**Kick-off: six-axis collaborative arm with a five-finger hand**

Universities, labs and small automation shops ask us for an arm that can work beside people, shake a visitor's hand and handle everyday objects. They order from our catalogue and install it themselves. We plan 600 a year.

**Performance**
- Reach 625 mm; payload 3 kg at the tool flange, on top of the hand.
- Every arm axis ±175° at 180°/s; repeatability 0.05 mm.
- Mass up to 20 kg with the hand; about 150 W in normal use.
- Palm no wider than 90 mm across the fingers; at least 5 N at a fingertip.

**Loads from people**
- A 100 N handshake, also on the thumb.
- A 140 N shove on the back of the hand.
- 25 N on a bent finger.

**Safety and surroundings**
- Category 1 emergency stop. If power fails, the arm may sag 20 mm at the flange at most.
- Indoor use up to eight hours a day, seldom stretched out with full load. IP54.

**Fits to**
- Tools: ISO 9409-1-50-4-M6, with an M8 eight-pin socket.
- Benches: four M8 bolts on a 120 mm circle and two 6 mm dowels on 128 mm.
- Our stand column: four M8 bolts on a 70 mm circle.
- Our control cabinet: 48 V, up to 8 A, and CAN for the arm; 24 V and RS-485 for the hand.

**Service**
A customer must be able to exchange one joint within an hour, with hand tools.

**Cost**
Factory cost below €9,000. We are a small robot builder with a machine shop and assembly benches. Tooling has to pay back within two years, and one fitter builds each arm without a hoist.

The designer's answer:

**What the stretched arm asks**

1. **Worst pose.** Arm level, wrist bent so that the flange lies farthest out, 3 kg on the flange. I estimate 2.7 kg for a large joint, 1.6 kg for a small one and 0.8 kg for the hand. The payload sits 0.66 m from the shoulder. All moments add up to 6.5 kg·m × 9.81 = 64 N m. The same sum gives about 30 N m at the elbow and 7 N m at the first wrist axis. A load held in the palm raises the shoulder to about 67 N m.

2. **Layout.** Shoulder, elbow and first wrist axis are parallel, and two more axes follow, each square to the last. Reach is 266 + 256.5 + 102.5 = 625 mm. A wrist with three crossing axes would be shorter, but could not be built from one joint used three times. The cost aim rules that out.

**How many joint sizes**

3. **Two sizes, three of each.** One size throughout would be cheapest. But large wrists add 1.1 kg each at 0.52 to 0.60 m, or 18 N m. The shoulder would then need 82 N m, and its gear allows 75. Small joints throughout fail at the elbow, which needs 30 N m against 21. So base, shoulder and elbow are 92 mm joints and the wrists 76 mm. Both sizes share ball bearings, encoders, most brake parts and the solenoid.

4. **Gear.** A planetary gear with 3 arcminutes of play moves the flange 0.6 mm at 0.66 m. Strain wave gears avoid that, and come with a crossed roller bearing that carries the next link.

| | Large | Small |
|---|---|---|
| Gear | size 25, 120:1 | size 17, 100:1 |
| Motor | 0.9 N m, 3,800 rpm | 0.3 N m, 3,200 rpm |
| Continuous at joint, 70 % efficient | 75 N m | 21 N m |
| Repeated peak | 117 N m | 37 N m |
| Static need, 3 kg on the flange | 64 N m | 7 N m |

   The shoulder keeps about 50 N m of peak torque for acceleration.

5. **Position.** A 17-bit ring on the shoulder's output resolves 0.03 mm at the flange. With the other joints' steps on top, that is too coarse for 0.05 mm. The motor's own ring therefore positions the joint, and the output ring tells which turn the motor is on. One read head serves both.

**Holding still without power**

6. **Pin brake.** A sprung pin drops between four teeth on the motor shaft. The wheel slips between two linings: 2 × 0.35 × 135 N × 12.8 mm = 1.2 N m, against 0.53 N m from the load. A quarter turn of the motor is 0.75° at a large joint and 0.9° at a small one. From rest, shoulder, elbow and wrist together sag about 16 mm at most.

7. **Coil power.** Left on 48 V, each 96 ohm coil takes 24 W, and six take nearly the whole 150 W. They pull in on 48 V and are then pulsed down to 12 V, 1.5 W each.

**Joints that a customer can exchange**

8. **Keyhole coupling.** Screws inside a joint would mean opening its gear. Here ten screws stand in one link; their heads pass keyholes in the other's flange, and an 11° twist seats them. A rubber band lifts off, a cover ring slides back, and a 6 mm gap admits an open-jaw torque wrench. M4 at 2.8 N m clamps with about 3.9 kN: 10 × 3.9 kN × 0.15 × 37 mm = 216 N m, above the 117 N m peak. The M3 couplings hold 100 N m against 37.

9. **Wires.** Two power wires and a CAN pair run through each hollow output tube and twist over about 120 mm or more, so no slip rings are needed. The hand's 4.2 mm cable does not go through with them: beside the 4.3 mm bundle it takes 8.5 mm, and the liner has 7.2 mm. It runs outside, in straps.

**Structure at 600 a year**

10. **Housings.** 1,800 of each size justify pressure die casting in A380, with drafted walls and slides for the openings. The seats for stator, flanges and couplings are machined afterwards.

11. **Foot and elbow bend.** At 600 each, gravity dies cost less. Both are A356; the elbow's hollow is wider than its openings and needs a sand core.

12. **Arm tubes.** 6061 tube, 70 and 60 mm across with 3 mm walls, bonded to turned end fittings. One keyway along each tube keeps both ends in line.

13. **Covers.** Caps and hand shells are injection moulded. Foam gaskets, shaft seals and rubber bands close the arm.

**A hand that gets shaken**

14. **Six actuators for eleven joints.** Each digit has one linear actuator, and a crossed tie link curls its second segment; the sixth actuator swings the thumb. A second one for each finger would not fit beside the first: at a 19 mm pitch, four 12 mm cases leave gaps of 7 mm at most. On the shortest lever a finger gets 100 N × 6.3 mm = 0.63 N m.

15. **Thumb.** 100 N at 41 mm from its swing axis is 4.1 N m, or 640 N on the actuator rod, which holds 250 N. A friction clutch slips at 0.85 N m, and a 4 mm pin then stops the thumb.

16. **Palm frame.** Milled 6061, 4 mm thick, with an 8 mm root and rib. A 140 N shove at the knuckles gives about 46 MPa at the wrist screws; on the fingertips it would give 110 to 120 MPa near the rib.

**Bought parts**
- Gears with bearings, frameless motors, ball bearings and seals
- Solenoids, brake linings and springs
- Encoder rings and read heads
- Linear actuators, connectors, pins and screws

**Assembly**
1. Bond the stator into its housing and screw in the front flange. Build rotor, rear flange, brake and motor encoder ring on the bench and lower them in.
2. Add brake cover, gear, output flange, tube, output encoder, read head, solenoid and board; thread and tie the wires.
3. Bolt the foot to the stand plate and couple joints and tubes upward, one at a time, so that no hoist is needed.
4. Connect each board, then close the caps.
5. Fit the hand and strap on its cable.

For service, open the joint's cap and its neighbour's, free the wires, take off any cable strap, lift the bands and undo both couplings. Before that, a padded prop must carry the arm beyond the joint, or it drops; we have to supply one. Beyond the base joint that is about 13 kg, which must still turn 11° and draw off the screw heads while it is propped; how has to be worked out.

**Check against the brief**
- Reach 625 mm, payload 3 kg: met. The shoulder's 64 N m stays below its continuous 75 N m, but exceeds the gear's 47 N m life rating. Over a swing the mean is about 48 N m, so constant work at full stretch shortens its life. How long the gears last at eight hours a day, seldom at full stretch, has to be worked out from a typical day's loads and speeds.
- 180°/s: met by each axis alone; it takes 3,600 and 3,000 rpm of the motors. Shoulder and elbow lifting together at full stretch and speed would draw (64 + 30) N m × 3.14 rad/s / 0.7 / 48 V = 8.8 A, above the cabinet's 8 A, so they must then run slower.
- ±175°: met at the base and the three wrist axes, missed at shoulder and elbow. Beyond about 155° of the elbow the wrist meets the base joint; with the upper arm lowered, the elbow bend meets the stand column or the bench top. Will 155° at the elbow, and a shoulder kept clear of column and bench, do for the buyer? The arm axes have no hard stops; the controller keeps the limits. Work beside people is missed until a separate safety circuit also watches angles, speed and contact force and stops the arm; its limits have to be worked out and tested.
- Repeatability 0.05 mm: to be tested.
- Mass: met, about 17 kg of the 20 kg allowed.
- 150 W: to be tested.
- Palm width: met, 80 mm against 90 mm.
- Fingertip force: estimated at 6 to 9 N with the hand bare, to be tested with its glove on.
- Handshake, also on the thumb: to be tested with the arm bent. At full stretch a downward pull puts 100 N × 0.75 m = 75 N m on the shoulder, and the arm's own weight adds 64 - 3 kg × 9.81 × 0.66 m = 45 N m. That makes 120 N m, past the gear's 117 N m, so there it is missed until the shoulder drive yields. The clutch and stop pin protect the thumb's drive.
- Shove: missed until the drives yield. The palm frame holds, at about 46 MPa where 6061-T6 yields at about 240 MPa, but 140 N × 0.26 m = 37 N m takes a wrist gear's whole peak rating, and a load in the hand comes on top. At full stretch the shove puts 140 N × 0.78 m = 110 N m on the shoulder, and the arm's own weight takes that past 117 N m. So wrist and shoulder drives must yield before their gears reach 37 and 117 N m. At the shoulder a fixed current limit won't do: what lifts 64 N m through a 70 % efficient gear holds about 64 / 0.7² = 131 N m against a push. How the controller tells a shove from a load has to be worked out and tested.
- 25 N on a bent finger: to be tested. It may put 220 N on a rod that holds 250 N. At the fingertip it is missed: 100 N on the rod gives 9 N there at most, so 25 N takes about 280 N or more. The finger actuators must hold more, or give way unharmed.
- Sag: about 16 mm from rest, before any brake slip; to be tested. An arm that is moving when power fails would run on further, until its pins drop. So our cabinet must get a buffer, which then starts a category 1 stop and feeds both the drives and the stop contactor, which would otherwise cut them off, for the 0.5 s that such a stop lasts. The arm takes 48 V × 8 A × 0.5 s = 192 J at most; the buffer gives 300 J, which leaves some for the cabinet's own controller.
- Category 1 stop: to be tested with the cabinet.
- IP54: arm to be tested. The hand misses it, with open finger windows and a 0.5 mm gap round the thumb. A thin elastic glove, sealed at the cuff, must cover them; its pull costs some fingertip force, and a cut that lets the digits bend and the thumb swing its 70° has to be worked out and tried.
- Tool flange and socket, bench pattern, column, cabinet supply: met. The flange has four M6 on 50 mm and an M8 eight-pin socket, the foot four holes for M8 bolts on 120 mm and two 6 mm dowel holes on 128 mm, the stand plate four holes for M8 bolts on 70 mm. The arm takes 48 V and CAN, within 8 A if it slows down as above, and the hand 24 V and RS-485.
- Joint exchange within an hour: missed until we have the prop, and then to be tested.
- Cost: not costed. Parts and labour have to be priced against the €9,000 before release, and dies and moulds against what they save in two years. Two joint sizes, shared brake parts, gravity dies for the small series and bought drives serve it.
- Hand cable: at the ends of travel its elbow and wrist loops bend to an estimated 15 and 18 mm, where 32 mm is usual. The cable can be replaced from outside, but this stays open: the loops must be widened, or a cable chosen that is rated for such bends. Its loop at the base hangs beside the stand column. On a bench it lies on the bench top, and needs a second clip, screwed down beside the foot, to hold its end. Clip and first strap are up to 80 and 154 mm from the base axis, with 680 mm of cable between them, so the loop can reach (680 + 80 + 154) / 2 = 457 mm from that axis. This room must stay free, and whether the arm catches the loop there has to be tested.
- Not yet in the model: the padded prop, the glove, the bench's cable clip, wider loops or a better cable for the hand, the cabinet's buffer, the separate safety circuit, finger actuators that stand 25 N at the tip, and wrist and shoulder drives that yield.

design.py (build123d, millimetres) builds the pieces and their assembly, and ends with product, the parts list, where each made piece names the folder of its shop programs. Its other words: bodies: what moves as one, the first standing still; joins: how the copies of a body hold; joints: a tree, each at 0 in the pose drawn; stops: copies that meet at the end of a range; loops: pins that close a linkage; couples: gears, screws, belts and cables; springs: their two ends; order: each copy with the way it comes from, and how far; show: about six seconds of the product at work; stands: false if it is held, hung or bolted down; mounted: what a wall, door or bench holds; edge: stands at a table's edge; yearly: how many are made in a year; spec: the ratings, loads, sizes and flows of such a product; drives: what moves each axis; tools: tool points with their payload; harnesses: wires and cables with their ends, holds and runs, cut to length. Part 1 of 4:

FILE: design.py
"""Six-axis collaborative arm, 3 kg and 625 mm, with a five-finger hand."""

import math
from collections import namedtuple
from dataclasses import dataclass
from functools import cache

from build123d import *


# ---------------------------------------------------------------- axes and pose
SHOULDER_HEIGHT, UPPER_ARM, FOREARM = 157, 266, 256.5
WRIST_SPACING, FLANGE_REACH, WRIST_OFFSET = 102.5, 94, 119
UPPER_ARM_LEAN, FOREARM_LEAN, WRIST_LEAN, WRIST_TURN = 21, 59, -0.5, -13
TRAVEL, SPEED = 175, 180
EFFICIENCY, AMPERE_TORQUE = 0.7, 16.5       # of a reducer; N m at the joint, before losses, for each ampere in a winding that reaches SPEED on 48 V

# ---------------------------------------------------------------- keyhole coupling
FLANGE_T = 6                # flange, and the recess that takes it
GAP, SPANNER_GAP = 11.5, 6  # from housing to housing; over the flange, for a torque wrench's 5 mm jaw on the washer
RING_W, RING_WALL, RING_EDGE = GAP - SPANNER_GAP, 1.3, 0.6
RING_LAP, RING_ROOM = 1.5, 8                            # the cover ring's skirt in the housing, and the counterbore that it slides back into
BAND_SQUEEZE, BAND_STRETCH = 0.12, 1
COUPLING_ANGLES = [a for a in range(30, 360, 30) if a != 180]
KEYHOLE_TURN, FLANGE_PLAY, FLANGE_RELIEF, FLANGE_NOTCH = 11, 0.12, 0.3, 0.8
COUPLING_THREAD, POSITION_HOLE = 8.5, 3.1
POSITION_SEAT, POSITION_SUNK = 6, 0.5
COUPLING_SCREWS = {3: (12, 0.5), 4: (14, 0.8)}          # length, and thickness of the captive washer: ISO 10644 with ISO 10673 type S
FIT, TRUE_FIT, BOND = 0.04, 0.01, 0.1   # on diameter: pilot, seat that centres gear or encoder, glue line
CLEAR = {2: 2.4, 2.5: 2.9, 3: 3.4, 4: 4.5, 5: 5.5, 6: 6.6, 8: 9}
PITCH = {2: 0.4, 2.5: 0.45, 3: 0.5, 4: 0.7, 5: 0.8, 6: 1, 8: 1.25, 10: 1, 14: 0.75, 15: 1, 20: 1.5}   # fine from M10: sockets and shaft nuts
GEAR_PLAY = 0.4                         # on diameter, round the reducer and the front flange, so that only their pilots centre them
DRILL_POINT = 140


# ---------------------------------------------------------------- joint modules
@dataclass(eq=False)
class Module:
    """A joint: origin where barrel and branch cross, +z toward the cap, +x along the branch."""
    name: str
    d: float            # housing, at its output end
    front: float        # to the housing's output edge
    branch: float       # to the end of the branch
    rim: float          # to the middle of the slanted rim
    deck: float         # seat of the rear bearing flange
    screw: float        # coupling screws
    screw_circle: float
    post_r: float       # cap standoffs
    gear: int           # strain wave size: its pitch circle in tenths of an inch
    ratio: int
    gear_l: float       # short cup and crossed roller bearing together
    race: float         # width of that bearing
    hub: float          # output hub
    hub_screw: float
    hub_screws: int
    hub_circle: float
    gear_screws: int
    rotor_d: float
    rotor_bore: float
    brake_room: float
    spring_turns: int   # nested in the brake's wave spring
    nipple: float       # bore of the sleeve round the bus wires, a tenth over their bundle
    tube_d: float       # the arm tube that couples to this size
    tube_gap: float
    tube_collar: float
    motor_torque: float     # N m without end
    gear_torques: tuple     # N m of a short-cup gear set of this size: for its life at 2000 rpm, its limit without end, repeated peak

    def __post_init__(self):
        self.barrel, self.bead, self.branch_d, self.skirt = self.d + 1.4, self.d + 3.4, self.d - 1, self.d - 3.3
        self.mouth, self.bore, self.stator, self.pilot = self.d - 3, self.d - 6, self.d - 16, self.d - 20
        self.gear_circle, self.cover_circle = self.d - 12, self.d - 11
        self.seat = self.branch - FLANGE_T
        self.face = -self.front - GAP - FLANGE_T
        self.gear_front, self.pitch = self.face + HUB_L + 2, self.gear * 2.54
        self.gear_pilot = round(self.pitch + 6.5)
        self.shoulder = self.gear_front + self.gear_l + FRONT_FLANGE_T
        self.stack = (self.shoulder + 12, self.deck - 8)
        self.top = self.deck + COVER_TOP + POST_L + CAP_WALL + CAP_RECESS
        self.board_d = self.d - 8
        self.amps = round(self.motor_torque * self.ratio / AMPERE_TORQUE, 1)
        self.rated, self.peak = min(round(self.motor_torque * self.ratio * EFFICIENCY), self.gear_torques[1]), self.gear_torques[2]


SLANT, BEAD_H, BLEND = 14, 3.6, 3
STOCK, CORE_DRAFT, POCKET_DRAFT, GATE_RING = 0.5, 1, 1.2, 4.5
RIB_W, BRANCH_RIB, SHOULDER_T = 7, 2, 5                             # inner ribs and shoulder
WIRE_WAY, LEAD_WAY, MOTOR_LEAD_ANGLE, SENSOR_LEAD_ANGLE = 12, 9, 240, 120
CAP_WALL, CAP_RECESS, CAP_LIP, CAP_EDGE, CAP_NOTCH = 2, 3, 3.9, 2.8, 7.5
CROWN_STEP, CROWN_EDGE, CROWN_DRAFT = 3.2, 2.3, 8
GASKET_T, GASKET_SET = 2, 1.4                                       # closed-cell foam, free and squeezed
POST_ANGLES, POST_L = (60, 180, 300), 30
FRONT_FLANGE_T, REAR_FLANGE_T, SPIGOT_L, HUB_L = 3, 2.5, 1.5, 12
BEARING_BORE, BEARING_D, BEARING_W = 15, 24, 5                      # 6802
FIXED_SEAT, FLOATING_SEAT, JOURNAL = BEARING_D - 0.01, BEARING_D + 0.01, BEARING_BORE + 0.005   # M7, H7 and k5
PRELOAD_GAP, WAVE_H, WAVE_T = 0.8, 1.5, 0.3                         # the wave washer's room, free height and strip
RETAINER_D, RETAINER_T, RETAINER_CIRCLE = 35, 2, 30                 # clamps the rear bearing's outer ring
SEAL_D, SEAL_W, SHAFT_BORE, SHAFT_SHOULDER = 21, 3, 11, 17.5
INNER_SEAL_BORE, INNER_SEAL_D, SEAL_LAND = 13, 19, 12.9             # the land is h11
CAM_BORE, CAM_FLATS, CAM_W, CAM_NUT, CAM_NUT_H = 14, 13, 6, 17, 3       # wave generator seat
TUBE_D, TUBE_BORE, LINER_BORE, TAIL_BEARING_D = 10, 8, 7.2, 19      # 6800
COLLAR_D, COLLAR_HUB, COLLAR_DEPTH, COLLAR_T, COLLAR_CIRCLE = 24, 13, 4, 2, 18
COLLAR_LIP, NIPPLE_RIM, LINER_BEAD = 1, 1, 0.5
NIPPLE_L, NIPPLE_NOSE = 5.5, 3
GEAR_REBATE, FRONT_PILOT = 1, 2                                     # sinks the reducer's screw heads out of the spanner's way
PILOT_D, DOWEL_D = 24, 3
DOWEL_SEAT = DOWEL_D - 0.01                                         # reamed; grips an ISO 2338 m6 pin
# Heights above the deck, and COVER_T, the thickness of the brake cover's roof
BRAKE_Z, COVER_TOP, COVER_T, SHAFT_END, TAIL_Z, BOARD_Z = 3.4, 12, 3, 14.5, 16, 28
COVER_ANGLES, SPACER_ANGLES, SPACER_R, TOWER_D = (30, 150, 210, 330), (80, 200, 320), 27.5, 29
LINING_T, BRAKE_T, PLATE_T, SPRING_GAP = 0.8, 2, 1, 2               # the brake's stack, from BRAKE_Z upward
BRAKE_D, BRAKE_TIP, BRAKE_TEETH = 31, 46, 4
TOOTH_TIP, TOOTH_ROOT = 5, 3                                        # a tooth's width, and the radius at its foot
BRAKE_SLEEVE, SLEEVE_FLATS, SHAFT_FLATS, BRAKE_PLAY = 19, 17.5, 14, 0.2
SPRING_D, SPRING_T, SPRING_FREE, SPRING_FORCE = 24, 0.35, 0.9, 45   # a turn's strip, how far it is pressed down, and its newtons
NUT_D, NUT_SEAT, NUT_NECK, NUT_NOTCH, NUT_CLEAR = 25, 21, 18, 3, 0.7    # its rim runs NUT_CLEAR under the read head
PIN_R, PIN_ANGLE, PIN_D, PIN_STROKE = 21.5, 150, 3, 2.5
SOLENOID_D, SOLENOID_H, ARMATURE_D, ARMATURE_L = 13, 14, 6, 6
ENCODER_D, ENCODER_H, ENCODER_HUB, ENCODER_L = 22, 2.5, 16, 6
HEAD_R, HEAD_W, HEAD_H, HEAD_SCREWS, HEAD_FOOT = 15, 7, 12.5, 7.5, 3
BOARD_T, BOARD_HOLE, BOARD_NOTCH = 1.6, 14, 8
TERMINAL_INSET, TERMINAL_Z, MOTOR_SOCKET_INSET, BUS_SOCKET_Y = 18, 3.5, 24.4, 8.5
TIE_INSET, TIE_Y = 9.5, 2.4                                         # the board's holes for a cable tie before each terminal
TUBE_WALL, TUBE_LAP, FITTING_L = 3, 20, 25
KEY_L, KEY_H, KEY_Z = 6, 1, 40                                      # the pin that clocks a fitting in its tube's keyway

# With the arm level and 3 kg on top of the hand the shoulder holds 64 of its 75 N m; over a swing the cubic mean is three quarters of that, about the gear's life rating
LARGE = Module("Large", d=92, front=52.5, branch=57, rim=38.5, deck=20, screw=4, screw_circle=74, post_r=38, gear=25, ratio=120, gear_l=29, race=11, hub=60, hub_screw=5, hub_screws=8,
               hub_circle=46, gear_screws=12, rotor_d=44, rotor_bore=30, brake_room=64, spring_turns=3, nipple=4.7, tube_d=70, tube_gap=8, tube_collar=1.5, motor_torque=0.9, gear_torques=(47, 75, 117))
SMALL = Module("Small", d=76, front=41.5, branch=49.5, rim=32, deck=15, screw=3, screw_circle=60, post_r=30.5, gear=17, ratio=100, gear_l=24, race=10, hub=48, hub_screw=4, hub_screws=8,
               hub_circle=36, gear_screws=6, rotor_d=34, rotor_bore=22, brake_room=50, spring_turns=1, nipple=4, tube_d=60, tube_gap=7, tube_collar=3.5, motor_torque=0.3, gear_torques=(16, 27, 37))

# ---------------------------------------------------------------- foot, elbow, tool end
FOOT_D, FOOT_RIM, FOOT_WALL, FOOT_DECK, FOOT_HOLE = 140, 14, 6, 11, 44
FOOT_H = SHOULDER_HEIGHT - LARGE.front - GAP
BOLT_CIRCLE, BOLT_SEAT, SCALLOP_D, FOOT_TURN = 120, 10, 25, 81
INLET_Z, INLET_FACE, INLET_SEAT, INLET_THREAD = 22, 62.5, 27, 20
FOOT_DOWEL, FOOT_DOWEL_L, FOOT_DOWEL_CIRCLE = 6, 16, 128
FOOT_DOWEL_OUT = 5                                                  # above the stand plate: one dowel ends under the socket's seat
STAND_D, STAND_H, STAND_CIRCLE = 139, 20, 70                        # head of the stand
CAST_STOCK, CAST_DRAFT = 1.5, 1.5
SHOULDER_OFFSET = LARGE.front + GAP + LARGE.branch
ELBOW_OFFSET = SHOULDER_OFFSET + WRIST_SPACING - WRIST_OFFSET
ELBOW_SIDE, ELBOW_TOP, ELBOW_WALL, ELBOW_DECK = ELBOW_OFFSET - LARGE.front - GAP, 52, 5, 11
TOOL_FACE = -FLANGE_REACH - SMALL.face
TOOL_SEAM, TOOL_DECK, TOOL_LEDGE, TOOL_ROOM, TOOL_WELL, TOOL_SCREW_R = -4, -7, -21, 54, 40, 31
TOOL_FLOOR, TOOL_BOARD_LIFT = -24, 1                                # spacers keep the board's copper off the ledge
TOOL_BOARD_D, TOOL_BOARD_R, TOOL_SOCKET_Z, TOOL_SOCKET_FACE = 52, 23, -13.5, 36.8
ISO_D, ISO_H, ISO_RECESS, ISO_CIRCLE = 63, 6, 31.5, 50              # ISO 9409-1-50-4-M6

# ---------------------------------------------------------------- hand: x from the flange along the fingers, +y the palm, +z the thumb
ADAPTER_D, ADAPTER_L, ADAPTER_SPIGOT, ADAPTER_GRIP = 70, 17, 54, 8
ADAPTER_RECESS = ISO_D + 0.05                                       # F8 over the ISO 9409-1 spigot, so that the dowel finds its hole
CUFF_D, CUFF_END_D, CUFF_END, CUFF_SCREW_Z, CUFF_SCREW_R = 63, 58, 54, 21.5, 31.2
LEDGE_D, LEDGE_END_D, LEDGE_TO = 50, 46, 80
PLUG_ROLL, PLUG_Z, PLUG_FACE = 45, 40, 28.5
FRAME_Y, FRAME_T, FRAME_END = -6, 4, 167
ROOT_T, ROOT_W, ROOT_END = 8, 40, 84                                # where the frame lies on the cuff
KEEL_W, KEEL_FROM, KEEL_END = 10, 110, 152                          # the rib into which that root runs out
SHELL_WALL, SHELL_END, SHELL_DRAFT = 2, 171, 2
SHELL_WAY = [(3, 6, -1), (45, 33, -9), (0, 0, -50)]                 # the palm shell lifts off its bosses, and slides out under the thumb
#             x, half width, then height and fullness of the back and of the palm
PALM_ROWS = [(39, 30, (29.5, 0.55), (29.5, 0.55)), (54, 28.5, (28.5, 0.55), (28.5, 0.55)), (69, 27.5, (27.5, 0.57), (28, 0.6)), (84, 29.5, (25, 0.64), (29, 0.73)),
             (99, 35.5, (22.5, 0.78), (30.5, 0.88)), (114, 39, (21, 0.88), (30.5, 0.92)), (129, 39.5, (20, 0.92), (28.5, 0.94)), (144, 40, (19, 0.95), (21.5, 0.95)),
             (159, 40, (18.5, 0.97), (14.5, 0.97)), (174, 39.5, (17.5, 0.97), (11, 0.97)), (189, 38.5, (16.5, 0.97), (9, 0.97))]
KNUCKLE_X, FINGER_PITCH, FINGER_FAN = 180, 19, 1.3
FINGER_W, FINGER_T, FINGER_L, TIP_REST = 16, 15, 39, 10
LONG_TIP, SHORT_TIP, RUBBER_TIP = 40, 31, 14
TONGUE_W, CHANNEL_W, LINK_SLOT, LINK_T, PIVOT, PIVOT_HOLE = 8.4, 8.8, 2, 1.5, 2, 2.02
PIN_LENGTHS, KNURL_D, KNURL_L = {"Hinge pin": 16, "Lever pin": 15, "Tie link pin": 8, "Rod pin": 6}, 2.1, 2
OVAL_X, OVAL_L, OVAL_RIM, PAD_X, PAD_L = 22, 32, 2.5, 23, 16
SLIT_X, SLIT_L, SLIT_W = 4.5, 7, 1.8                                # in the back of a second segment
LEVER_R, LEVER_ANGLE, LEVER_LUG, PUSH_L, HINGE_DROP = 9, 50, 2.5, 11, 2
TIE_R, GROUND_ANGLE, CURL_ANGLE = 5, -38, 62
FLOOR_T, HEEL_X, SPUR_ROOT = 1.7, OVAL_X - OVAL_L / 2, (-1.2, -5.2) # the back stops meet the two ends of the first segment's floor
ANCHOR_R, ANCHOR_ANGLE, ANCHOR_D, TAIL_W = 3.7, -157, 1.5, 4.4
COIL_D, COIL_WIRE, COIL_Z, COIL_HOOKS = 3.2, 0.5, 2.6, (2.7, 8.2)   # return springs
COIL_TURNS, COIL_FREE = 36, 29.5
Actuator = namedtuple("Actuator", "name length stroke motor holes grams")   # motor: the length of a gearmotor that lies beside the screw; holes: from the front and from the rear
LONG_CASE, SHORT_CASE = Actuator("Finger", 45, 12, 0, (6.5, 5), 21), Actuator("Thumb", 34, 10, 30, (3, 3), 28)
ACTUATOR_W, ROD_END, ROD_IN, CASE_THREAD = 12, -4.9, 7.3, 4.6       # the rod's pin: in a digit when right out, from its case when right in
KNUCKLE_SCREWS, KNUCKLE_TAIL, KNUCKLE_SHANK, KNUCKLE_GROOVE = (-15.5, -20.5), -23.5, 4.2, 1
GROOVE_W = TONGUE_W + 0.15                                          # takes a painted knuckle
THUMB_AXIS, THUMB_KNUCKLE, THUMB_SPREAD = (20.5, 22), (113, 48), 35
THUMB_SWING, THUMB_SWING_RANGE, THUMB_BEND, FINGER_BEND = 0, 70, 40, 80
BRIDGE_X, BRIDGE_T, THUMB_SHAFT, THUMB_PIN = 100, 10, 5, 95
CRANK_R, CRANK_T, SWING_L, SWING_LINE, SWING_CASE = 8.5, 3, 6.5, 7.8, 3.25
CLUTCH_D, CLUTCH_BORE, CLUTCH_LINING, CLUTCH_FLATS, CLUTCH_TORQUE = 10, 5.2, 0.5, 4, 0.85
DISC_T, DISC_FREE, DISC_SET, LOCK_NUT_H = 0.5, 0.75, 0.57, 6.2      # a disc spring's thickness, and its height free and at 310 N
STOP_R, STOP_D, STOP_L, STOP_OUT, STOP_HOLE, STOP_SLOT = 7, 4, 10, 4, 3.97, 5   # the pin that ends the swing both ways, and its slot
CARRIER_REAR, CARRIER_PALM, CARRIER_HUB, CLEVIS_WAY = -66, 18, 10.6, 8.5
LEAD_X, LEAD_HOLE = -61.5, 5.5
HOOD_W, HOOD_WALL, HOOD_SPOTS = 16, 1.5, [(-16.5, 14.5), (-56.6, 14)]
DRUM_D, DRUM_GAP, LEAD_WINDOW = 28, 0.5, (72, 90, 5)                # the hood's drum, its gap to the shells, and the start, end and width of its window
ROD_FORCE, ROD_STALL, ROD_HOLD, ROD_SPEED = 100, 150, 250, 10       # an actuator's newtons running, stalled and at rest, and its mm/s
HAND_BOARD_X, HAND_BOARD_L, HAND_BOARD_W, HAND_BOARD_LIFT = 74, 32, 44, 3
HAND_BOARD_SPOTS = [(-11.5, -17.5), (-11.5, 17.5)]
ACTUATOR_SOCKETS = {"index": (12.4, -15), "middle": (12.4, -7), "ring": (12.4, 3), "little": (12.4, 10), "thumb swing": (12.4, 17), "thumb": (-3, 9.5)}
LEDGE_SPOTS = [(x, z) for x in (62, 75) for z in (-8, 8)]
BACK_BOSSES, PALM_BOSSES = [(95, 0), (140, -18), (140, 18)], [(161, -18.5), (161, 18.5)]
HEEL_BOSS = (BRIDGE_X + BRIDGE_T / 2, -8)
CABLE_D, STRAP_W, STRAP_T = 4.2, 9, 1.5
CABLE_GRIP = 0.3                                                    # strap eyes and clip close this far under the cable
CLIP_W, CLIP_T, CLIP_ANGLE, CLIP_Z, CLIP_DROP = 9.5, 1.2, -115, -6, 9   # holds the hand's cable to the stand plate
STRAP_SEAT = 3.5                                                    # from a housing's edge, clear of the passing position screw


# ================================================================ sketches and holes
def polar(r, angle):
    return r * math.cos(math.radians(angle)), r * math.sin(math.radians(angle))


def tan(angle):
    return math.tan(math.radians(angle))


def on_circle(r, angles):
    return [polar(r, a) for a in angles]


def evenly(count, first=0):
    return [first + 360 * k / count for k in range(count)]


def top_at(z):
    return Plane.XY.offset(z)


def underside_at(z):
    return Plane((0, 0, z), (1, 0, 0), (0, 0, -1))


def side_at(r, z, angle=0):
    return Plane((*polar(r, angle), z), (0, 0, 1), (*polar(1, angle), 0))


def contour(*corners):
    """A turned contour as (diameter, z), z rising; a third value chamfers that corner. At the two ends a negative one opens a bore."""
    points = []
    for k, (d, z, *edge) in enumerate(corners):
        if not edge:
            points.append((d, z))
        elif k == 0:
            points += [(d - 2 * edge[0], z), (d, z + abs(edge[0]))]
        elif k == len(corners) - 1:
            points += [(d, z - abs(edge[0])), (d - 2 * edge[0], z)]
        else:
            for other in (corners[k - 1], corners[k + 1]):
                share = edge[0] / math.hypot((other[0] - d) / 2, other[1] - z)
                points.append((d + (other[0] - d) * share, z + (other[1] - z) * share))
    return points


def half_section(outside, inside=None, plane=Plane.XZ):
    """The section to revolve, from an outer and an inner contour."""
    inside = inside or [(0, outside[0][1]), (0, outside[-1][1])]
    with BuildSketch(plane) as section:
        Polygon(*[(d / 2, z) for d, z in [*outside, *reversed(inside)]], align=None)
    return section.sketch


def turned(outside, inside=None):
    with BuildPart() as piece:
        revolve(half_section(outside, inside), Axis.Z)
    return piece.part


def sleeve(d, bore, length, z=0):
    return turned([(d, z), (d, z + length)], [(bore, z), (bore, z + length)])


# kind: drill, ream or tap (through), blind ream or blind tap, seat or reamed seat (flat bottom), sink (90 degrees, d at the face)
Holes = namedtuple("Holes", "name kind face spots d depth")


def pilot(holes):
    """Diameter and full depth of the drill that goes before a tap or reamer."""
    if "tap" in holes.kind:
        return holes.d - PITCH[holes.d], holes.depth + 1.5 * PITCH[holes.d] + 0.1
    return round(holes.d - 0.2, 1), holes.depth + 0.6


def drill(table):
    """Cuts a table of holes in the part being built."""
    for holes in table:
        d, depth = holes.d, holes.depth
        if holes.kind == "sink":
            shape = [(0.2, 0.1 - d / 2), (d + 1, 0.5)]
        elif holes.kind.startswith("blind"):
            core, deep = pilot(holes)
            shape = [(0.2, -deep - core / 2 / tan(DRILL_POINT / 2)), (core, -deep), (core, -depth), (d, -depth), (d, 0)]
        else:
            shape = [(d, -depth), (d, 0)]
        cutter = turned(shape)
        with Locations(holes.face):
            with Locations(*holes.spots):
                add(cutter, mode=Mode.SUBTRACT)


CENTRE = [(0, 0)]


def notches(z, *cuts):
    """Round-ended notches from the rim inward: (angle, width, radius at the bottom)."""
    with BuildSketch(top_at(z)) as sketch:
        for angle, width, r in cuts:
            with Locations(polar(r + 15, angle)):
                SlotOverall(30, width, rotation=angle)
    return sketch.sketch


def hexagon(across_flats, z=0):
    with BuildSketch(top_at(z)) as sketch:
        RegularPolygon(across_flats / 2, 6, major_radius=False)
    return sketch.sketch


def double_d(d, across_flats, z=0):
    """A circle with two flats that face along x."""
    with BuildSketch(top_at(z)) as sketch:
        Circle(d / 2)
        Rectangle(across_flats, d + 1, mode=Mode.INTERSECT)
    return sketch.sketch


def flats(across_flats, z):
    """What is milled from a shaft to leave two flats that face along x."""
    with BuildSketch(top_at(z)) as sketch:
        with GridLocations(across_flats + 4, 0, 2, 1):
            Rectangle(4, across_flats)
    return sketch.sketch


# ================================================================ keyhole coupling: z = 0 is the flange's face, +x the position screw
def position_face(m, seat):
    """Under the position screw's head; its x points to the rim."""
    return Plane(seat.from_local_coords((m.branch_d / 2 - POSITION_SUNK, 0, FLANGE_T / 2)), seat.z_dir, seat.x_dir)


def position_seat(m, seat):
    """A spot face that runs out over the rim."""
    with BuildPart() as cut:
        with BuildSketch(position_face(m, seat)):
            with Locations((FLANGE_T / 2, 0)):
                SlotCenterToCenter(FLANGE_T, POSITION_SEAT)
        extrude(amount=2)
    return cut.part


def socket_holes(m, seat, kind="blind tap"):
    """Holes of the side that takes a flange."""
    return [Holes("coupling screws", kind, seat, on_circle(m.screw_circle / 2, COUPLING_ANGLES), m.screw, COUPLING_THREAD),
            Holes("position screw", "drill", position_face(m, seat), CENTRE, POSITION_HOLE, 2.5)]


def recess(m):
    return contour((m.bore, 0), (m.bore, FLANGE_T, -0.4))


def position_hole(m):
    return Holes("position screw", "blind tap", side_at(m.bore / 2, FLANGE_T / 2), CENTRE, 3, 7)


def keyhole_sizes(m):
    """The hole that passes a screw's head and washer, and the slot that takes its shank."""
    return 2 * m.screw + 1, CLEAR[m.screw]


def keyholes(m):
    eye, slot = keyhole_sizes(m)
    with BuildSketch() as sketch:
        for angle in COUPLING_ANGLES:
            with BuildLine(mode=Mode.PRIVATE) as way:
                CenterArc((0, 0), m.screw_circle / 2, angle, KEYHOLE_TURN)
            SlotArc(way.edge(), slot)
            with Locations(polar(m.screw_circle / 2, angle + KEYHOLE_TURN)):
                Circle(eye / 2)
    return sketch.sketch


def output_flange_contours(m):
    return (contour((m.bore - FLANGE_PLAY, 0, 0.5), (m.bore - FLANGE_PLAY, FLANGE_T, 0.3), (m.hub, FLANGE_T), (m.hub, HUB_L, 0.3), (PILOT_D - FIT, HUB_L), (PILOT_D - FIT, HUB_L + 2, 0.4)),
            contour((m.hub + 2, 0), (m.hub + 2, FLANGE_RELIEF), (COLLAR_D + 0.4, FLANGE_RELIEF, 0.3), (COLLAR_D + 0.4, COLLAR_DEPTH), (COLLAR_HUB, COLLAR_DEPTH, 0.4), (COLLAR_HUB, HUB_L + 2, -0.3)))


def hub_spots(m):
    return on_circle(m.hub_circle / 2, evenly(m.hub_screws, 180 / m.hub_screws))


COLLAR_SPOTS = on_circle(COLLAR_CIRCLE / 2, evenly(6))


def output_flange_holes(m):
    sunk = m.hub_screw + 0.5
    return [Holes("hub screw heads", "seat", underside_at(0), hub_spots(m), 1.5 * m.hub_screw + 2, sunk),
            Holes("hub screws", "drill", underside_at(sunk), hub_spots(m), CLEAR[m.hub_screw], HUB_L - sunk),
            Holes("dowel", "ream", underside_at(0), [(m.hub_circle / 2, 0)], DOWEL_SEAT, HUB_L),
            Holes("collar screws", "blind tap", underside_at(COLLAR_DEPTH), COLLAR_SPOTS, 2, 5),
            position_hole(m)]


def make_output_flange(m):
    with BuildPart() as flange:
        revolve(half_section(*output_flange_contours(m)), Axis.Z)
        extrude(keyholes(m), FLANGE_T, mode=Mode.SUBTRACT)
        extrude(notches(0, (0, 6, m.bore / 2 - FLANGE_NOTCH)), FLANGE_T, mode=Mode.SUBTRACT)    # marks the position screw's thread
        drill(output_flange_holes(m))
    return flange.part


RING_L = GAP + RING_LAP


def make_cover_ring(m):
    """The band lies on its skirt and presses it against the next link. With the band lifted off, the skirt slides into the housing and bares the coupling screws."""
    d, bore = m.d - 0.2, m.skirt - 2 * RING_WALL
    with BuildPart() as ring:
        revolve(half_section([(d - 0.9, 0), (d - 0.8, RING_EDGE), (d, RING_EDGE), (d - 0.2, RING_W), (m.skirt + 0.1, RING_W), (m.skirt - 0.1, RING_L)],
                             [(d - 2 * RING_WALL, 0), (d - 2 * RING_WALL - 0.2, RING_W - RING_WALL), (bore + 0.1, RING_W - RING_WALL), (bore - 0.1, RING_L)]), Axis.Z)
    return ring.part


def band_width(groove):
    return round(groove / (1 - BAND_SQUEEZE), 1)


def make_band(m, groove=SPANNER_GAP):
    """40 Shore A, drawn free: it is stretched over its seat and squeezed between the groove's flanks."""
    width, bore = band_width(groove), m.mouth - BAND_STRETCH
    with BuildPart() as band:
        revolve(half_section([(m.d - 0.2, 0), (m.d - 0.2, width)], [(bore, 0), (bore, width)]), Axis.Z)
    return band.part


# ================================================================ housing and cap
def rim_plane(m, rise=0):
    return Plane((0, 0, m.rim + rise), (1, 0, tan(SLANT)), (-tan(SLANT), 0, 1))


def branch_seat(m):
    return side_at(m.seat, 0)


def slanted_ring(m, d, low, high, draft=0):
    with BuildPart() as ring:
        revolve(half_section([(d + 2 * m.rim * tan(draft), 0), (d - 2 * m.rim * tan(draft), 2 * m.rim)], plane=Plane.XZ.rotated((0, 0, 180))), Axis.Z)
        split(bisect_by=rim_plane(m, low))
        split(bisect_by=rim_plane(m, high), keep=Keep.BOTTOM)
    return ring.part


def collar_relief(m):
    """The barrel steps down to its output collar along a curve."""
    r = m.d / 2
    with BuildPart() as relief:
        with BuildSketch(Plane.XZ):
            with BuildLine():
                crease = Spline(*[(x * r, z * r - m.front) for x, z in ((-1.1, 0.03), (-0.6, 0.28), (0, 0.48), (0.45, 0.46), (0.8, 0.26), (1.05, 0.03))])
                Polyline(crease @ 1, (1.05 * r, -m.front - 1), (-1.1 * r, -m.front - 1), crease @ 0)
            make_face()
        extrude(amount=m.d, both=True)
        Cylinder(r, 4 * m.front, rotation=(0, 0, 180), mode=Mode.SUBTRACT)
    return relief.part


def housing_bead(m):
    with BuildPart() as bead:
        add(slanted_ring(m, m.bead, -BEAD_H, 0))
        fillet(bead.faces().filter_by(GeomType.PLANE).sort_by(Axis.Z)[0].edges(), 1.8)
    return bead.part


@cache
def housing_skin(m):
    with BuildPart() as skin:
        Cylinder(m.barrel / 2, 4 * m.front, rotation=(0, 0, 180))
        with BuildSketch(side_at(0, 0)):
            Circle(m.branch_d / 2)
        extrude(amount=m.branch + STOCK)
        fillet(skin.edges().filter_by(GeomType.BSPLINE), BLEND)
        split(bisect_by=top_at(-m.front))
        split(bisect_by=rim_plane(m), keep=Keep.BOTTOM)
        add(collar_relief(m), mode=Mode.SUBTRACT)
        add(housing_bead(m))
        revolve(half_section([(m.d - 0.4, -m.front - GATE_RING), (m.d - 0.4, -m.front)]), Axis.Z)      # takes the gate, and is milled off
    return skin.part


def motor_room(m):
    """The hollow behind the shoulder. Twelve ribs carry the stator; the one at the branch is short, to pass the wires"""
    floor, end = m.shoulder + SHOULDER_T, m.top
    high = m.deck + STOCK - floor
    tip = m.stator / 2 - STOCK - high * tan(CORE_DRAFT)
    with BuildPart() as room:
        revolve(half_section([(m.bore + 0.4, floor), (m.bore + 0.4 + 2 * (end - floor) * tan(CORE_DRAFT), end)]), Axis.Z)
        for angle in evenly(12):
            with BuildSketch(top_at(floor)):
                with Locations(polar(tip + 6, angle)):
                    RectangleRounded(12, RIB_W, 1.8, rotation=angle)
            extrude(amount=high if angle else -WIRE_WAY / 2 - 2 - floor, taper=CORE_DRAFT, mode=Mode.SUBTRACT)
    return room.part


def branch_pockets(m):
    """Pockets between the rim, two rings and the radial ribs of the branch face."""
    face = branch_seat(m).offset(STOCK)
    middle, inner = m.screw_circle / 2 - m.screw - 1, m.d / 6
    with BuildPart() as pockets:
        with BuildSketch(face) as cells:
            Circle(m.bore / 2 - 2)
            Circle(middle, mode=Mode.SUBTRACT)
            with PolarLocations(m.screw_circle / 2, 12):
                Rectangle(20, m.screw + 3.4, mode=Mode.SUBTRACT)
            Circle(middle - BRANCH_RIB)
            Circle(inner, mode=Mode.SUBTRACT)
            with PolarLocations(middle / 2, 11, 30, 330):
                Rectangle(middle - 1, BRANCH_RIB, mode=Mode.SUBTRACT)
            Circle(inner - BRANCH_RIB)
            fillet([v for f in cells.faces() if len(f.edges()) > 1 for v in f.vertices()], 1.5)
        extrude(amount=-0.36 * m.d, taper=POCKET_DRAFT)
        Cylinder(m.d / 2 + 0.4, 2 * m.d, rotation=(0, 0, 180), mode=Mode.SUBTRACT)
        with BuildSketch(face):
            with Locations(((middle - BRANCH_RIB - 1 - WIRE_WAY / 2) / 2, 0)):
                SlotOverall(middle - BRANCH_RIB - 1 + WIRE_WAY / 2, WIRE_WAY)
        extrude(amount=m.stator / 2 + 2 - m.seat, taper=POCKET_DRAFT)
    return pockets.part


@cache
def housing_casting(m):
    """The barrel as cast, with its branch still solid."""
    mouth, floor = -m.front - GATE_RING, m.shoulder - STOCK
    with BuildPart() as casting:
        add(housing_skin(m))
        revolve(half_section([(m.bore - 2 * STOCK + 0.4, mouth), (m.bore - 2 * STOCK + 0.4 - 2 * (floor - mouth) * tan(CORE_DRAFT), floor),
                              (m.stator - 5, floor), (m.stator - 5.8, m.shoulder + SHOULDER_T + 1)]), Axis.Z, mode=Mode.SUBTRACT)
        add(motor_room(m), mode=Mode.SUBTRACT)
    return casting.part


def gear_spots(m):
    return on_circle(m.gear_circle / 2, evenly(m.gear_screws, 30))


def cover_spots(m):
    return on_circle(m.cover_circle / 2, COVER_ANGLES)


def housing_holes(m):
    return [Holes("reducer screws", "blind tap", underside_at(m.shoulder), gear_spots(m), 3, 9 + GEAR_REBATE),
            Holes("front flange screws", "tap", underside_at(m.shoulder), front_flange_spots(m), 2.5, SHOULDER_T),
            Holes("cover screws", "blind tap", top_at(m.deck), cover_spots(m), 2.5, 9),
            *socket_holes(m, branch_seat(m))]


def branch_mouth(m):
    """The branch's recess as cast."""
    return branch_seat(m) * turned([(m.bore - 2 * STOCK - 0.4, STOCK), (m.bore - 2 * STOCK, FLANGE_T + STOCK)])


def make_housing(m):
    """The stator's seat and the pilot in the shoulder centre the motor shaft's two bearing flanges, and are bored in one clamping."""
    ring_floor = RING_ROOM - m.front
    with BuildPart() as housing:
        add(housing_casting(m))
        split(bisect_by=top_at(-m.front))
        split(bisect_by=side_at(m.branch, 0), keep=Keep.BOTTOM)
        revolve(half_section(contour((m.mouth, -m.front, -0.3), (m.mouth, ring_floor), (m.bore, ring_floor), (m.bore, m.shoulder),
                                     (m.pilot, m.shoulder), (m.pilot, m.shoulder + SHOULDER_T + 1))), Axis.Z, mode=Mode.SUBTRACT)
        revolve(half_section(contour((m.stator, m.stack[0]), (m.stator, m.deck, 0.4), (m.bore + 0.6, m.deck), (m.bore + 0.6, m.deck + 2))), Axis.Z, mode=Mode.SUBTRACT)
        add(branch_seat(m) * turned(recess(m)), mode=Mode.SUBTRACT)
        add(position_seat(m, branch_seat(m)), mode=Mode.SUBTRACT)
        drill(housing_holes(m))
        add(branch_pockets(m), mode=Mode.SUBTRACT)
    return housing.part


def cap_body(m, inset):
    """The cap's outer body, or with inset the room inside it. A crown stands on its rounded shoulder, notched for the three screws."""
    shoulder, d = m.top - CAP_RECESS - inset, m.d - 2.7 - 2 * inset
    with BuildPart() as body:
        revolve(half_section([(m.d + 2.6 - 2 * inset, 0), (d, shoulder)]), Axis.Z)
        fillet(body.edges().sort_by(Axis.Z)[-1], CAP_EDGE - inset)
        revolve(half_section([(d - 2 * CROWN_STEP, shoulder), (d - 2 * CROWN_STEP - 2 * CAP_RECESS * tan(CROWN_DRAFT), shoulder + CAP_RECESS)]), Axis.Z)
        fillet(body.edges().sort_by(Axis.Z)[-1], CROWN_EDGE - inset)
        for angle in POST_ANGLES:
            for rise in (0, 2 * CAP_RECESS):
                with BuildSketch(top_at(shoulder + rise)):
                    with Locations(polar(m.post_r + 6, angle)):
                        SlotCenterToCenter(12, CAP_NOTCH + 2 * inset + 2 * rise * tan(3), rotation=angle)
            loft(ruled=True, mode=Mode.SUBTRACT)
    return body.part


def make_cap(m):
    with BuildPart() as cap:
        add(slanted_ring(m, m.bead, GASKET_SET, GASKET_SET + CAP_LIP, CORE_DRAFT))
        fillet(cap.faces().filter_by(GeomType.PLANE).sort_by(Axis.Z)[-1].edges(), 1)
        add(cap_body(m, 0))
        split(bisect_by=rim_plane(m, GASKET_SET))
        add(cap_body(m, CAP_WALL), mode=Mode.SUBTRACT)
        drill([Holes("cap screws", "drill", top_at(m.top - CAP_RECESS), on_circle(m.post_r, POST_ANGLES), CLEAR[3], CAP_WALL)])
    return cap.part


def make_cap_gasket(m):
    stretch = math.hypot(1, tan(SLANT))
    with BuildPart() as gasket:
        with BuildSketch():
            Ellipse((m.bead / 2 - 0.2) * stretch, m.bead / 2 - 0.2)
            Ellipse((m.bead / 2 - 3.3) * stretch, m.bead / 2 - 3.3, mode=Mode.SUBTRACT)
        extrude(amount=GASKET_T)
    return gasket.part


# ================================================================ inside a joint, in the module's coordinates
def front_flange_contours(m):
    """z = 0 lies on the housing's shoulder. One spigot centres it in the shoulder's pilot, the other the circular spline; it holds the shaft seal, and the front bearing floats in it on a wave washer."""
    face, spigot, rim, pilot_d = -FRONT_FLANGE_T, m.gear_pilot - TRUE_FIT, m.bore - GEAR_PLAY, m.pilot - TRUE_FIT
    return (contour((spigot, face - SPIGOT_L, 0.3), (spigot, face), (rim, face, 0.3), (rim, 0, 0.5), (pilot_d, 0), (pilot_d, FRONT_PILOT, 0.4), (BEARING_D + 6, FRONT_PILOT), (BEARING_D + 6, 1 + BEARING_W, 0.3)),
            contour((m.gear_pilot - 4, face - SPIGOT_L), (m.gear_pilot - 4, face), (SEAL_D, face, 0.4), (SEAL_D, 1 - PRELOAD_GAP), (FLOATING_SEAT, 1 - PRELOAD_GAP), (FLOATING_SEAT, 1 + BEARING_W, -0.4)))


def front_flange_spots(m):
    return on_circle(m.gear_circle / 2 - 1, (45, 225))


def front_flange_holes(m):
    face = underside_at(-FRONT_FLANGE_T)
    return [Holes("reducer screws", "drill", face, gear_spots(m), CLEAR[3], FRONT_FLANGE_T),
            Holes("flange screws", "drill", face, front_flange_spots(m), CLEAR[2.5], FRONT_FLANGE_T),
            Holes("flange screw heads", "sink", face, front_flange_spots(m), 5.8, 0)]


def make_front_flange(m):
    with BuildPart() as flange:
        revolve(half_section(*front_flange_contours(m)), Axis.Z)
        drill(front_flange_holes(m))
    return flange.part


def wire_notches(m):
    return [(0, WIRE_WAY, m.stator / 2 - 3), (MOTOR_LEAD_ANGLE, LEAD_WAY, m.brake_room / 2 + 1)]


BRAKE_FLOOR = REAR_FLANGE_T - 1
RETAINER_SPOTS = on_circle(RETAINER_CIRCLE / 2, evenly(3))
RETAINER_HOLES = [Holes("retainer screws", "tap", top_at(RETAINER_T), RETAINER_SPOTS, 2, RETAINER_T)]


def rear_flange_contours(m):
    """z = 0 lies on the deck. One spigot centres it in the stator's seat, the other the brake cover. The bearing stands a little proud, for the retainer to clamp."""
    hub, spigot, top = 0.05 - BEARING_W, m.brake_room - FIT / 2, REAR_FLANGE_T + SPIGOT_L
    return (contour((RETAINER_D, hub, 0.3), (RETAINER_D, -2), (m.stator - FIT / 2, -2, 0.4), (m.stator - FIT / 2, 0), (m.bore, 0, 0.3), (m.bore, REAR_FLANGE_T, 0.3), (spigot, REAR_FLANGE_T), (spigot, top, 0.3)),
            contour((FIXED_SEAT, hub, -0.4), (FIXED_SEAT, 0), (SEAL_D, 0), (SEAL_D, BRAKE_FLOOR, 0.3), (m.brake_room - 4, BRAKE_FLOOR), (m.brake_room - 4, top, -0.3)))


def rear_flange_holes(m):
    return [Holes("cover screws", "drill", top_at(REAR_FLANGE_T), cover_spots(m), CLEAR[2.5], REAR_FLANGE_T),
            Holes("retainer screws", "drill", top_at(BRAKE_FLOOR), RETAINER_SPOTS, CLEAR[2], BRAKE_FLOOR + BEARING_W),
            Holes("retainer screw heads", "sink", top_at(BRAKE_FLOOR), RETAINER_SPOTS, 4.9, 0)]


def make_rear_flange(m):
    with BuildPart() as flange:
        revolve(half_section(*rear_flange_contours(m)), Axis.Z)
        extrude(notches(0, *wire_notches(m)), 2 * REAR_FLANGE_T, both=True, mode=Mode.SUBTRACT)
        drill(rear_flange_holes(m))
    return flange.part


def retainer_outline():
    with BuildSketch() as outline:
        Circle(RETAINER_D / 2)
        Circle(SEAL_D / 2, mode=Mode.SUBTRACT)
    return outline.sketch


def make_bearing_retainer():
    with BuildPart() as retainer:
        extrude(retainer_outline(), RETAINER_T)
        drill(RETAINER_HOLES)
    return retainer.part


def brake_cover_contours(m):
    """Its tower stands over the motor shaft's end, and holds the output tube's tail bearing."""
    roof, top, seat = COVER_TOP - COVER_T, TAIL_Z + BEARING_W, TAIL_BEARING_D - 0.01
    return (contour((m.bore, REAR_FLANGE_T, 0.3), (m.bore, COVER_TOP, 0.3), (TOWER_D, COVER_TOP), (TOWER_D, TAIL_Z + 1, 0.5), (ENCODER_D, TAIL_Z + 1), (ENCODER_D, top, 0.3)),
            contour((m.brake_room, REAR_FLANGE_T, -0.3), (m.brake_room, roof), (NUT_D + 1, roof, 0.3), (NUT_D + 1, TAIL_Z - 1), (TAIL_BEARING_D - 2.5, TAIL_Z - 1), (TAIL_BEARING_D - 2.5, TAIL_Z),
                    (seat, TAIL_Z), (seat, top, -0.3)))


HEAD_SPOTS, HEAD_FACE = [(-HEAD_SCREWS, HEAD_R), (HEAD_SCREWS, HEAD_R)], HEAD_R - HEAD_W / 2
SPACER_SPOTS = on_circle(SPACER_R, SPACER_ANGLES)


def brake_cover_holes(m):
    top = top_at(COVER_TOP)
    return [Holes("cover screws", "drill", top, cover_spots(m), CLEAR[2.5], COVER_TOP - REAR_FLANGE_T),
            Holes("cap standoffs", "blind tap", top, on_circle(m.post_r, POST_ANGLES), 3, 7),
            Holes("board spacers", "blind tap", top, SPACER_SPOTS, 2.5, 6),
            Holes("read head", "tap", top, HEAD_SPOTS, 2, COVER_T),
            Holes("solenoid", "tap", top, [polar(PIN_R, PIN_ANGLE)], 6, COVER_T)]


def make_brake_cover(m):
    with BuildPart() as cover:
        revolve(half_section(*brake_cover_contours(m)), Axis.Z)
        extrude(notches(0, *wire_notches(m)), COVER_TOP, mode=Mode.SUBTRACT)
        with BuildSketch(top_at(COVER_TOP)):                        # a flat on the tower sets the read head's gap, and opens its window
            with Locations((0, HEAD_R)):
                Rectangle(TOWER_D, HEAD_W)
        extrude(amount=HEAD_H, mode=Mode.SUBTRACT)
        drill(brake_cover_holes(m))
    return cover.part


def cam_front(m):
    return m.shoulder - FRONT_FLANGE_T - 1 - CAM_W


def shaft_nose(m):
    return m.gear_front + m.race - SEAL_W - 1


WHEEL_Z = BRAKE_Z + LINING_T
PLATE_Z = WHEEL_Z + BRAKE_T + LINING_T
NUT_Z = PLATE_Z + PLATE_T + SPRING_GAP


def shaft_threads(m):
    """For the wave generator's nut and the brake's: diameter, start, end, and the far side and diameter of the relief."""
    front, rear = cam_front(m), m.deck + NUT_Z
    return (CAM_BORE, front - CAM_NUT_H - 0.7, front - 0.2, front + 1.3, SEAL_LAND), (BEARING_BORE, m.deck + SHAFT_END, rear + 0.2, rear - 1.8, BEARING_BORE - 1.4)


def motor_shaft_contours(m, stock=0):
    """Without the threads' reliefs; stock is left on the diameters that are ground."""
    nose, end, front, (_, thread_start, _, relief_end, _) = shaft_nose(m), m.deck + SHAFT_END, cam_front(m), shaft_threads(m)[0]
    first, second, seat = m.shoulder + 1 + BEARING_W, m.deck - BEARING_W, m.rotor_bore - FIT
    land, cam, journal = SEAL_LAND + stock, CAM_BORE - TRUE_FIT + stock, JOURNAL + stock
    return (contour((land, nose, 0.4), (land, thread_start), (CAM_BORE - FIT, thread_start + 0.5), (CAM_BORE - FIT, relief_end - 1), (cam, relief_end), (cam, front + CAM_W),
                    (journal, front + CAM_W, 0.2), (journal, first), (SHAFT_SHOULDER, first),
                    (SHAFT_SHOULDER, m.stack[0] - 2), (m.rotor_bore + 2, m.stack[0] - 2, 0.3), (m.rotor_bore + 2, m.stack[0]), (seat, m.stack[0]), (seat, m.stack[1], 0.5),
                    (SHAFT_SHOULDER, m.stack[1]), (SHAFT_SHOULDER, second), (journal, second), (journal, m.deck - 0.3), (BEARING_BORE - FIT, m.deck), (BEARING_BORE - FIT, end, 0.7)),
            contour((SHAFT_BORE, nose), (SHAFT_BORE, end)))


def shaft_flats(m):
    """Two flats drive the wave generator, and two the brake hub: across, from, to."""
    return (CAM_FLATS - 2 * FIT, shaft_threads(m)[0][1], cam_front(m) + CAM_W), (SHAFT_FLATS - FIT, m.deck - 0.2, m.deck + SHAFT_END)


def make_motor_shaft(m):
    with BuildPart() as shaft:
        revolve(half_section(*motor_shaft_contours(m)), Axis.Z)
        for d, _, near, far, relief in shaft_threads(m):
            add(sleeve(d + 1, relief, abs(far - near), min(near, far)), mode=Mode.SUBTRACT)
        for across, low, high in shaft_flats(m):
            extrude(flats(across, low), high - low, mode=Mode.SUBTRACT)
    return shaft.part


TUBE_START, TUBE_JOURNAL = COLLAR_LIP + NIPPLE_RIM + LINER_BEAD, TUBE_D + 0.005     # from the collar's face; k5


def output_tube_length(m):
    return m.deck + TAIL_Z + BEARING_W + ENCODER_L - m.face - (COLLAR_DEPTH - COLLAR_T) - TUBE_START


def make_output_tube(m):
    """Ground all over. It turns the output encoder, and shields the wires from the motor shaft, which it doesn't touch."""
    with BuildPart() as tube:
        with BuildSketch():
            Circle(TUBE_JOURNAL / 2)
            Circle(TUBE_BORE / 2, mode=Mode.SUBTRACT)
        extrude(amount=output_tube_length(m))
    return tube.part


def make_wire_liner(m):
    """Its bead is caught between the nipple and the output tube, and it stands out over the tube's far edge."""
    d, bead, start, end = TUBE_BORE - 0.2, TUBE_D - 0.2, TUBE_START - LINER_BEAD, TUBE_START + output_tube_length(m) + 1
    return turned([(bead, start), (bead, TUBE_START), (d, TUBE_START), (d, end)], [(LINER_BORE, start), (LINER_BORE, end)])


def make_wire_nipple(m):
    """The four wires slide through it, until a cable tie draws its thin nose onto them; its rim lies behind the collar's lip."""
    rim, nose = COLLAR_LIP + NIPPLE_RIM, m.nipple + 1.2
    return turned([(nose, -NIPPLE_L), (nose, NIPPLE_NOSE - NIPPLE_L), (TUBE_BORE + 0.3, -0.5), (TUBE_BORE + 0.3, COLLAR_LIP), (TUBE_D, COLLAR_LIP), (TUBE_D, rim)],
                  [(m.nipple, -NIPPLE_L), (m.nipple, -1), (LINER_BORE, rim)])

TUBE_COLLAR = (contour((COLLAR_D, 0, 0.3), (COLLAR_D, COLLAR_T, 0.3), (COLLAR_HUB - FIT / 2, COLLAR_T), (COLLAR_HUB - FIT / 2, HUB_L, 0.4)),
               contour((TUBE_BORE, 0, -0.3), (TUBE_BORE, COLLAR_LIP), (TUBE_D + 0.03, COLLAR_LIP), (TUBE_D + 0.03, HUB_L, -0.3)))
TUBE_COLLAR_HOLES = [Holes("collar screws", "drill", underside_at(0), COLLAR_SPOTS, CLEAR[2], COLLAR_T)]


def make_tube_collar():
    with BuildPart() as collar:
        revolve(half_section(*TUBE_COLLAR), Axis.Z)
        drill(TUBE_COLLAR_HOLES)
    return collar.part


# The brake wheel slips under shock between two linings, which a wave spring presses on it. The nut seats on the hub and clamps it against the bearing,
# so nothing is set. At a friction of 0.35 it slips at 1.2 N m in a large joint and 0.4 in a small one: over twice what the load asks, and under the gear's shock limit.
BRAKE_HUB = (contour((SHAFT_SHOULDER, 0), (SHAFT_SHOULDER, BRAKE_FLOOR + 0.5), (BRAKE_D, BRAKE_FLOOR + 0.5, 0.2), (BRAKE_D, BRAKE_Z, 0.2), (BRAKE_SLEEVE, BRAKE_Z), (BRAKE_SLEEVE, NUT_Z, 0.3)),
             contour((SHAFT_FLATS - 0.2, 0, -0.9), (SHAFT_FLATS - 0.2, NUT_Z, -0.9)))
RING_SEAT = SHAFT_END - ENCODER_H
BRAKE_NUT = (contour((NUT_D, NUT_Z, 0.2), (NUT_D, COVER_TOP - NUT_CLEAR, 0.2), (NUT_SEAT, COVER_TOP - NUT_CLEAR), (NUT_SEAT, RING_SEAT), (NUT_NECK - FIT / 2, RING_SEAT), (NUT_NECK - FIT / 2, SHAFT_END, 0.3)),
             contour((BEARING_BORE, NUT_Z), (BEARING_BORE, SHAFT_END)))
NUT_NOTCHES, SLEEVE_FLATS_Z = on_circle(NUT_D / 2 + 0.3, evenly(4, 45)), PLATE_Z - 0.7


def make_brake_hub():
    with BuildPart() as hub:
        revolve(half_section(*BRAKE_HUB), Axis.Z)
        extrude(double_d(BEARING_BORE, SHAFT_FLATS), NUT_Z, mode=Mode.SUBTRACT)
        extrude(flats(SLEEVE_FLATS, SLEEVE_FLATS_Z), NUT_Z, mode=Mode.SUBTRACT)
    return hub.part


def make_brake_nut():
    """Its neck carries the motor's encoder ring; four notches take a castle socket."""
    with BuildPart() as nut:
        revolve(half_section(*BRAKE_NUT), Axis.Z)
        with BuildSketch():
            with Locations(*NUT_NOTCHES):
                Circle(NUT_NOTCH / 2)
        extrude(amount=SHAFT_END, mode=Mode.SUBTRACT)
    return nut.part


def pressure_plate_outline():
    with BuildSketch() as outline:
        Circle(BRAKE_D / 2)
        add(double_d(BRAKE_SLEEVE + BRAKE_PLAY, SLEEVE_FLATS + BRAKE_PLAY), mode=Mode.SUBTRACT)
    return outline.sketch


def make_pressure_plate():
    with BuildPart() as plate:
        extrude(pressure_plate_outline(), PLATE_T)
    return plate.part


def brake_wheel_outline():
    with BuildSketch() as outline:
        Circle(BRAKE_D / 2)
        with PolarLocations(BRAKE_TIP / 2 - 5, BRAKE_TEETH):
            Rectangle(10, TOOTH_TIP)
        fillet(outline.vertices().sort_by_distance((0, 0, 0))[:2 * BRAKE_TEETH], TOOTH_ROOT)
        fillet(outline.vertices().sort_by_distance((0, 0, 0))[-2 * BRAKE_TEETH:], 0.8)
        Circle((BRAKE_SLEEVE + BRAKE_PLAY) / 2, mode=Mode.SUBTRACT)
    return outline.sketch


def make_brake_wheel():
    with BuildPart() as wheel:
        extrude(brake_wheel_outline(), BRAKE_T)
    return wheel.part


def drive_board_outline(m):
    edge = m.board_d / 2 - 5
    with BuildSketch() as outline:
        Circle(m.board_d / 2)
        Circle(BOARD_HOLE / 2, mode=Mode.SUBTRACT)
        add(notches(0, (0, WIRE_WAY, edge - 1), (MOTOR_LEAD_ANGLE, WIRE_WAY, edge - 3), (SENSOR_LEAD_ANGLE, WIRE_WAY, edge),
                    *[(angle, BOARD_NOTCH, m.post_r - BOARD_NOTCH / 2) for angle in POST_ANGLES]), mode=Mode.SUBTRACT)
        with Locations(*SPACER_SPOTS, *[(x - TIE_INSET, y) for x in (0, m.board_d / 2) for y in (-TIE_Y, TIE_Y)]):
            Circle(2.7 / 2, mode=Mode.SUBTRACT)
    return outline.sketch


def make_drive_board(m):
    with BuildPart() as board:
        extrude(drive_board_outline(m), BOARD_T)
        drill([Holes("peg of the Micro-Fit 3.0 socket", "drill", top_at(BOARD_T), [polar(m.board_d / 2 - MOTOR_SOCKET_INSET + 4.3, MOTOR_LEAD_ANGLE)], 3, BOARD_T)])
    return board.part


# ---------------------------------------------------------------- bought: reducer (z = 0 at its front), motor, brake, encoders
def raceway(m, play):
    middle = m.race / 2
    return [(m.hub + play, middle - 2.5), (m.hub + play + 5, middle), (m.hub + play, middle + 2.5), (m.hub + play, m.race)]


def make_roller_outer_ring(m):
    with BuildPart() as ring:
        revolve(half_section([(m.gear_circle - 7, 0), (m.gear_circle - 7, GEAR_REBATE), (m.bore - GEAR_PLAY, GEAR_REBATE), (m.bore - GEAR_PLAY, m.race)], [(m.hub + FIT, 0), *raceway(m, FIT)]), Axis.Z)
        drill([Holes("screws", "drill", underside_at(0), gear_spots(m), CLEAR[3], m.race)])
    return ring.part


def make_roller_inner_ring(m):
    with BuildPart() as ring:
        revolve(half_section([(m.hub, -2), *raceway(m, 0)], contour((PILOT_D, -2, -0.4), (PILOT_D, 0.5), (INNER_SEAL_D, 0.5, 0.5), (INNER_SEAL_D, m.race))), Axis.Z)
        drill([Holes("hub screws", "tap", underside_at(-2), hub_spots(m), m.hub_screw, 11),
               Holes("dowel", "ream", underside_at(-2), [(m.hub_circle / 2, 0)], DOWEL_D + FIT, 6)])
    return ring.part


def make_circular_spline(m):
    """Clear of the housing's bore: the recess in its back centres it on the front flange."""
    wall, recess_floor = m.gear_circle - 6, m.gear_l - SPIGOT_L - 0.2
    with BuildPart() as spline:
        revolve(half_section(contour((m.bore - GEAR_PLAY, m.race), (m.bore - GEAR_PLAY, m.gear_l, 0.5)),
                             contour((wall, m.race), (wall, recess_floor - CAM_W), (m.pitch + 0.1, recess_floor - CAM_W), (m.pitch + 0.1, recess_floor),
                                     (m.gear_pilot, recess_floor), (m.gear_pilot, m.gear_l, -0.3))), Axis.Z)
        drill([Holes("screws", "drill", underside_at(0), gear_spots(m), CLEAR[3], m.gear_l)])
    return spline.part


def make_flexspline(m):
    z, boss_d, bore = m.race, 0.6 * m.pitch, INNER_SEAL_BORE + 3
    return turned([(boss_d, z), (boss_d, z + 1), (m.pitch, z + 1), (m.pitch, m.gear_l - 1)],
                  [(bore, z), (bore, z + 2.5), (boss_d, z + 2.5), (boss_d, z + 1.5), (m.pitch - 1, z + 1.5), (m.pitch - 1, m.gear_l - 1)])


def make_wave_generator(m):
    with BuildPart() as cam:
        revolve(half_section(contour((m.pitch - 1.1, 0, 0.4), (m.pitch - 1.1, CAM_W, 0.4))), Axis.Z)
        extrude(double_d(CAM_BORE, CAM_FLATS), CAM_W, mode=Mode.SUBTRACT)
    return cam.part


END_TURNS = 5


def make_stator(m):
    length, coil, inner = m.stack[1] - m.stack[0], m.stator - 4, m.rotor_d + 1
    return turned(contour((coil, -END_TURNS, 1), (coil, 0), (m.stator - BOND, 0), (m.stator - BOND, length), (coil, length), (coil, length + END_TURNS, 0.5)),
                  contour((inner + 3, -END_TURNS, -1), (inner + 3, 0), (inner, 0), (inner, length), (inner + 3, length), (inner + 3, length + END_TURNS, -1)))


def make_rotor(m):
    length = m.stack[1] - m.stack[0]
    return turned([(m.rotor_d, 0), (m.rotor_d, length)], contour((m.rotor_bore, 0, -0.4), (m.rotor_bore, length, -0.4)))


def make_bearing_inner_ring(bore):
    return turned([(bore + 2.9, 0), (bore + 2.9, BEARING_W)], contour((bore, 0, -0.3), (bore, BEARING_W, -0.3)))


def make_bearing_outer_ring(bore, d):
    return turned(contour((d, 0, 0.3), (d, BEARING_W, 0.3)), [(bore + 3.3, 0), (bore + 3.3, BEARING_W)])


def make_wave_spring(d, bore, thickness, height):
    rise, r = height - thickness, d / 2 + 0.01
    with BuildPart() as spring:
        with BuildSketch(Plane.XZ):
            with BuildLine():
                lower, upper = (ThreePointArc((-r, z), (0, z + rise), (r, z), mode=Mode.PRIVATE) for z in (0, thickness))
                add([lower, upper])
                Line(lower @ 0, upper @ 0)
                Line(lower @ 1, upper @ 1)
            make_face()
        extrude(amount=r, both=True)
        add(sleeve(d, bore, height + 1, -0.5), mode=Mode.INTERSECT)
    return spring.part


def make_shaft_seal(d, land):
    """Its lip, at z = 0, faces the grease."""
    return turned([(d + 0.2, 0), (d + 0.2, SEAL_W)], [(d - 2, 0), (d - 2, 2), (land + 2.4, 2), (land + 1, 0.3), (land, 0.5), (land, 1), (land + 1.4, SEAL_W)])


def make_cam_nut():
    with BuildPart() as nut:
        extrude(hexagon(CAM_NUT), CAM_NUT_H)
        Hole(CAM_BORE / 2)
    return nut.part


PIN_TIP = WHEEL_Z + PIN_STROKE - COVER_TOP
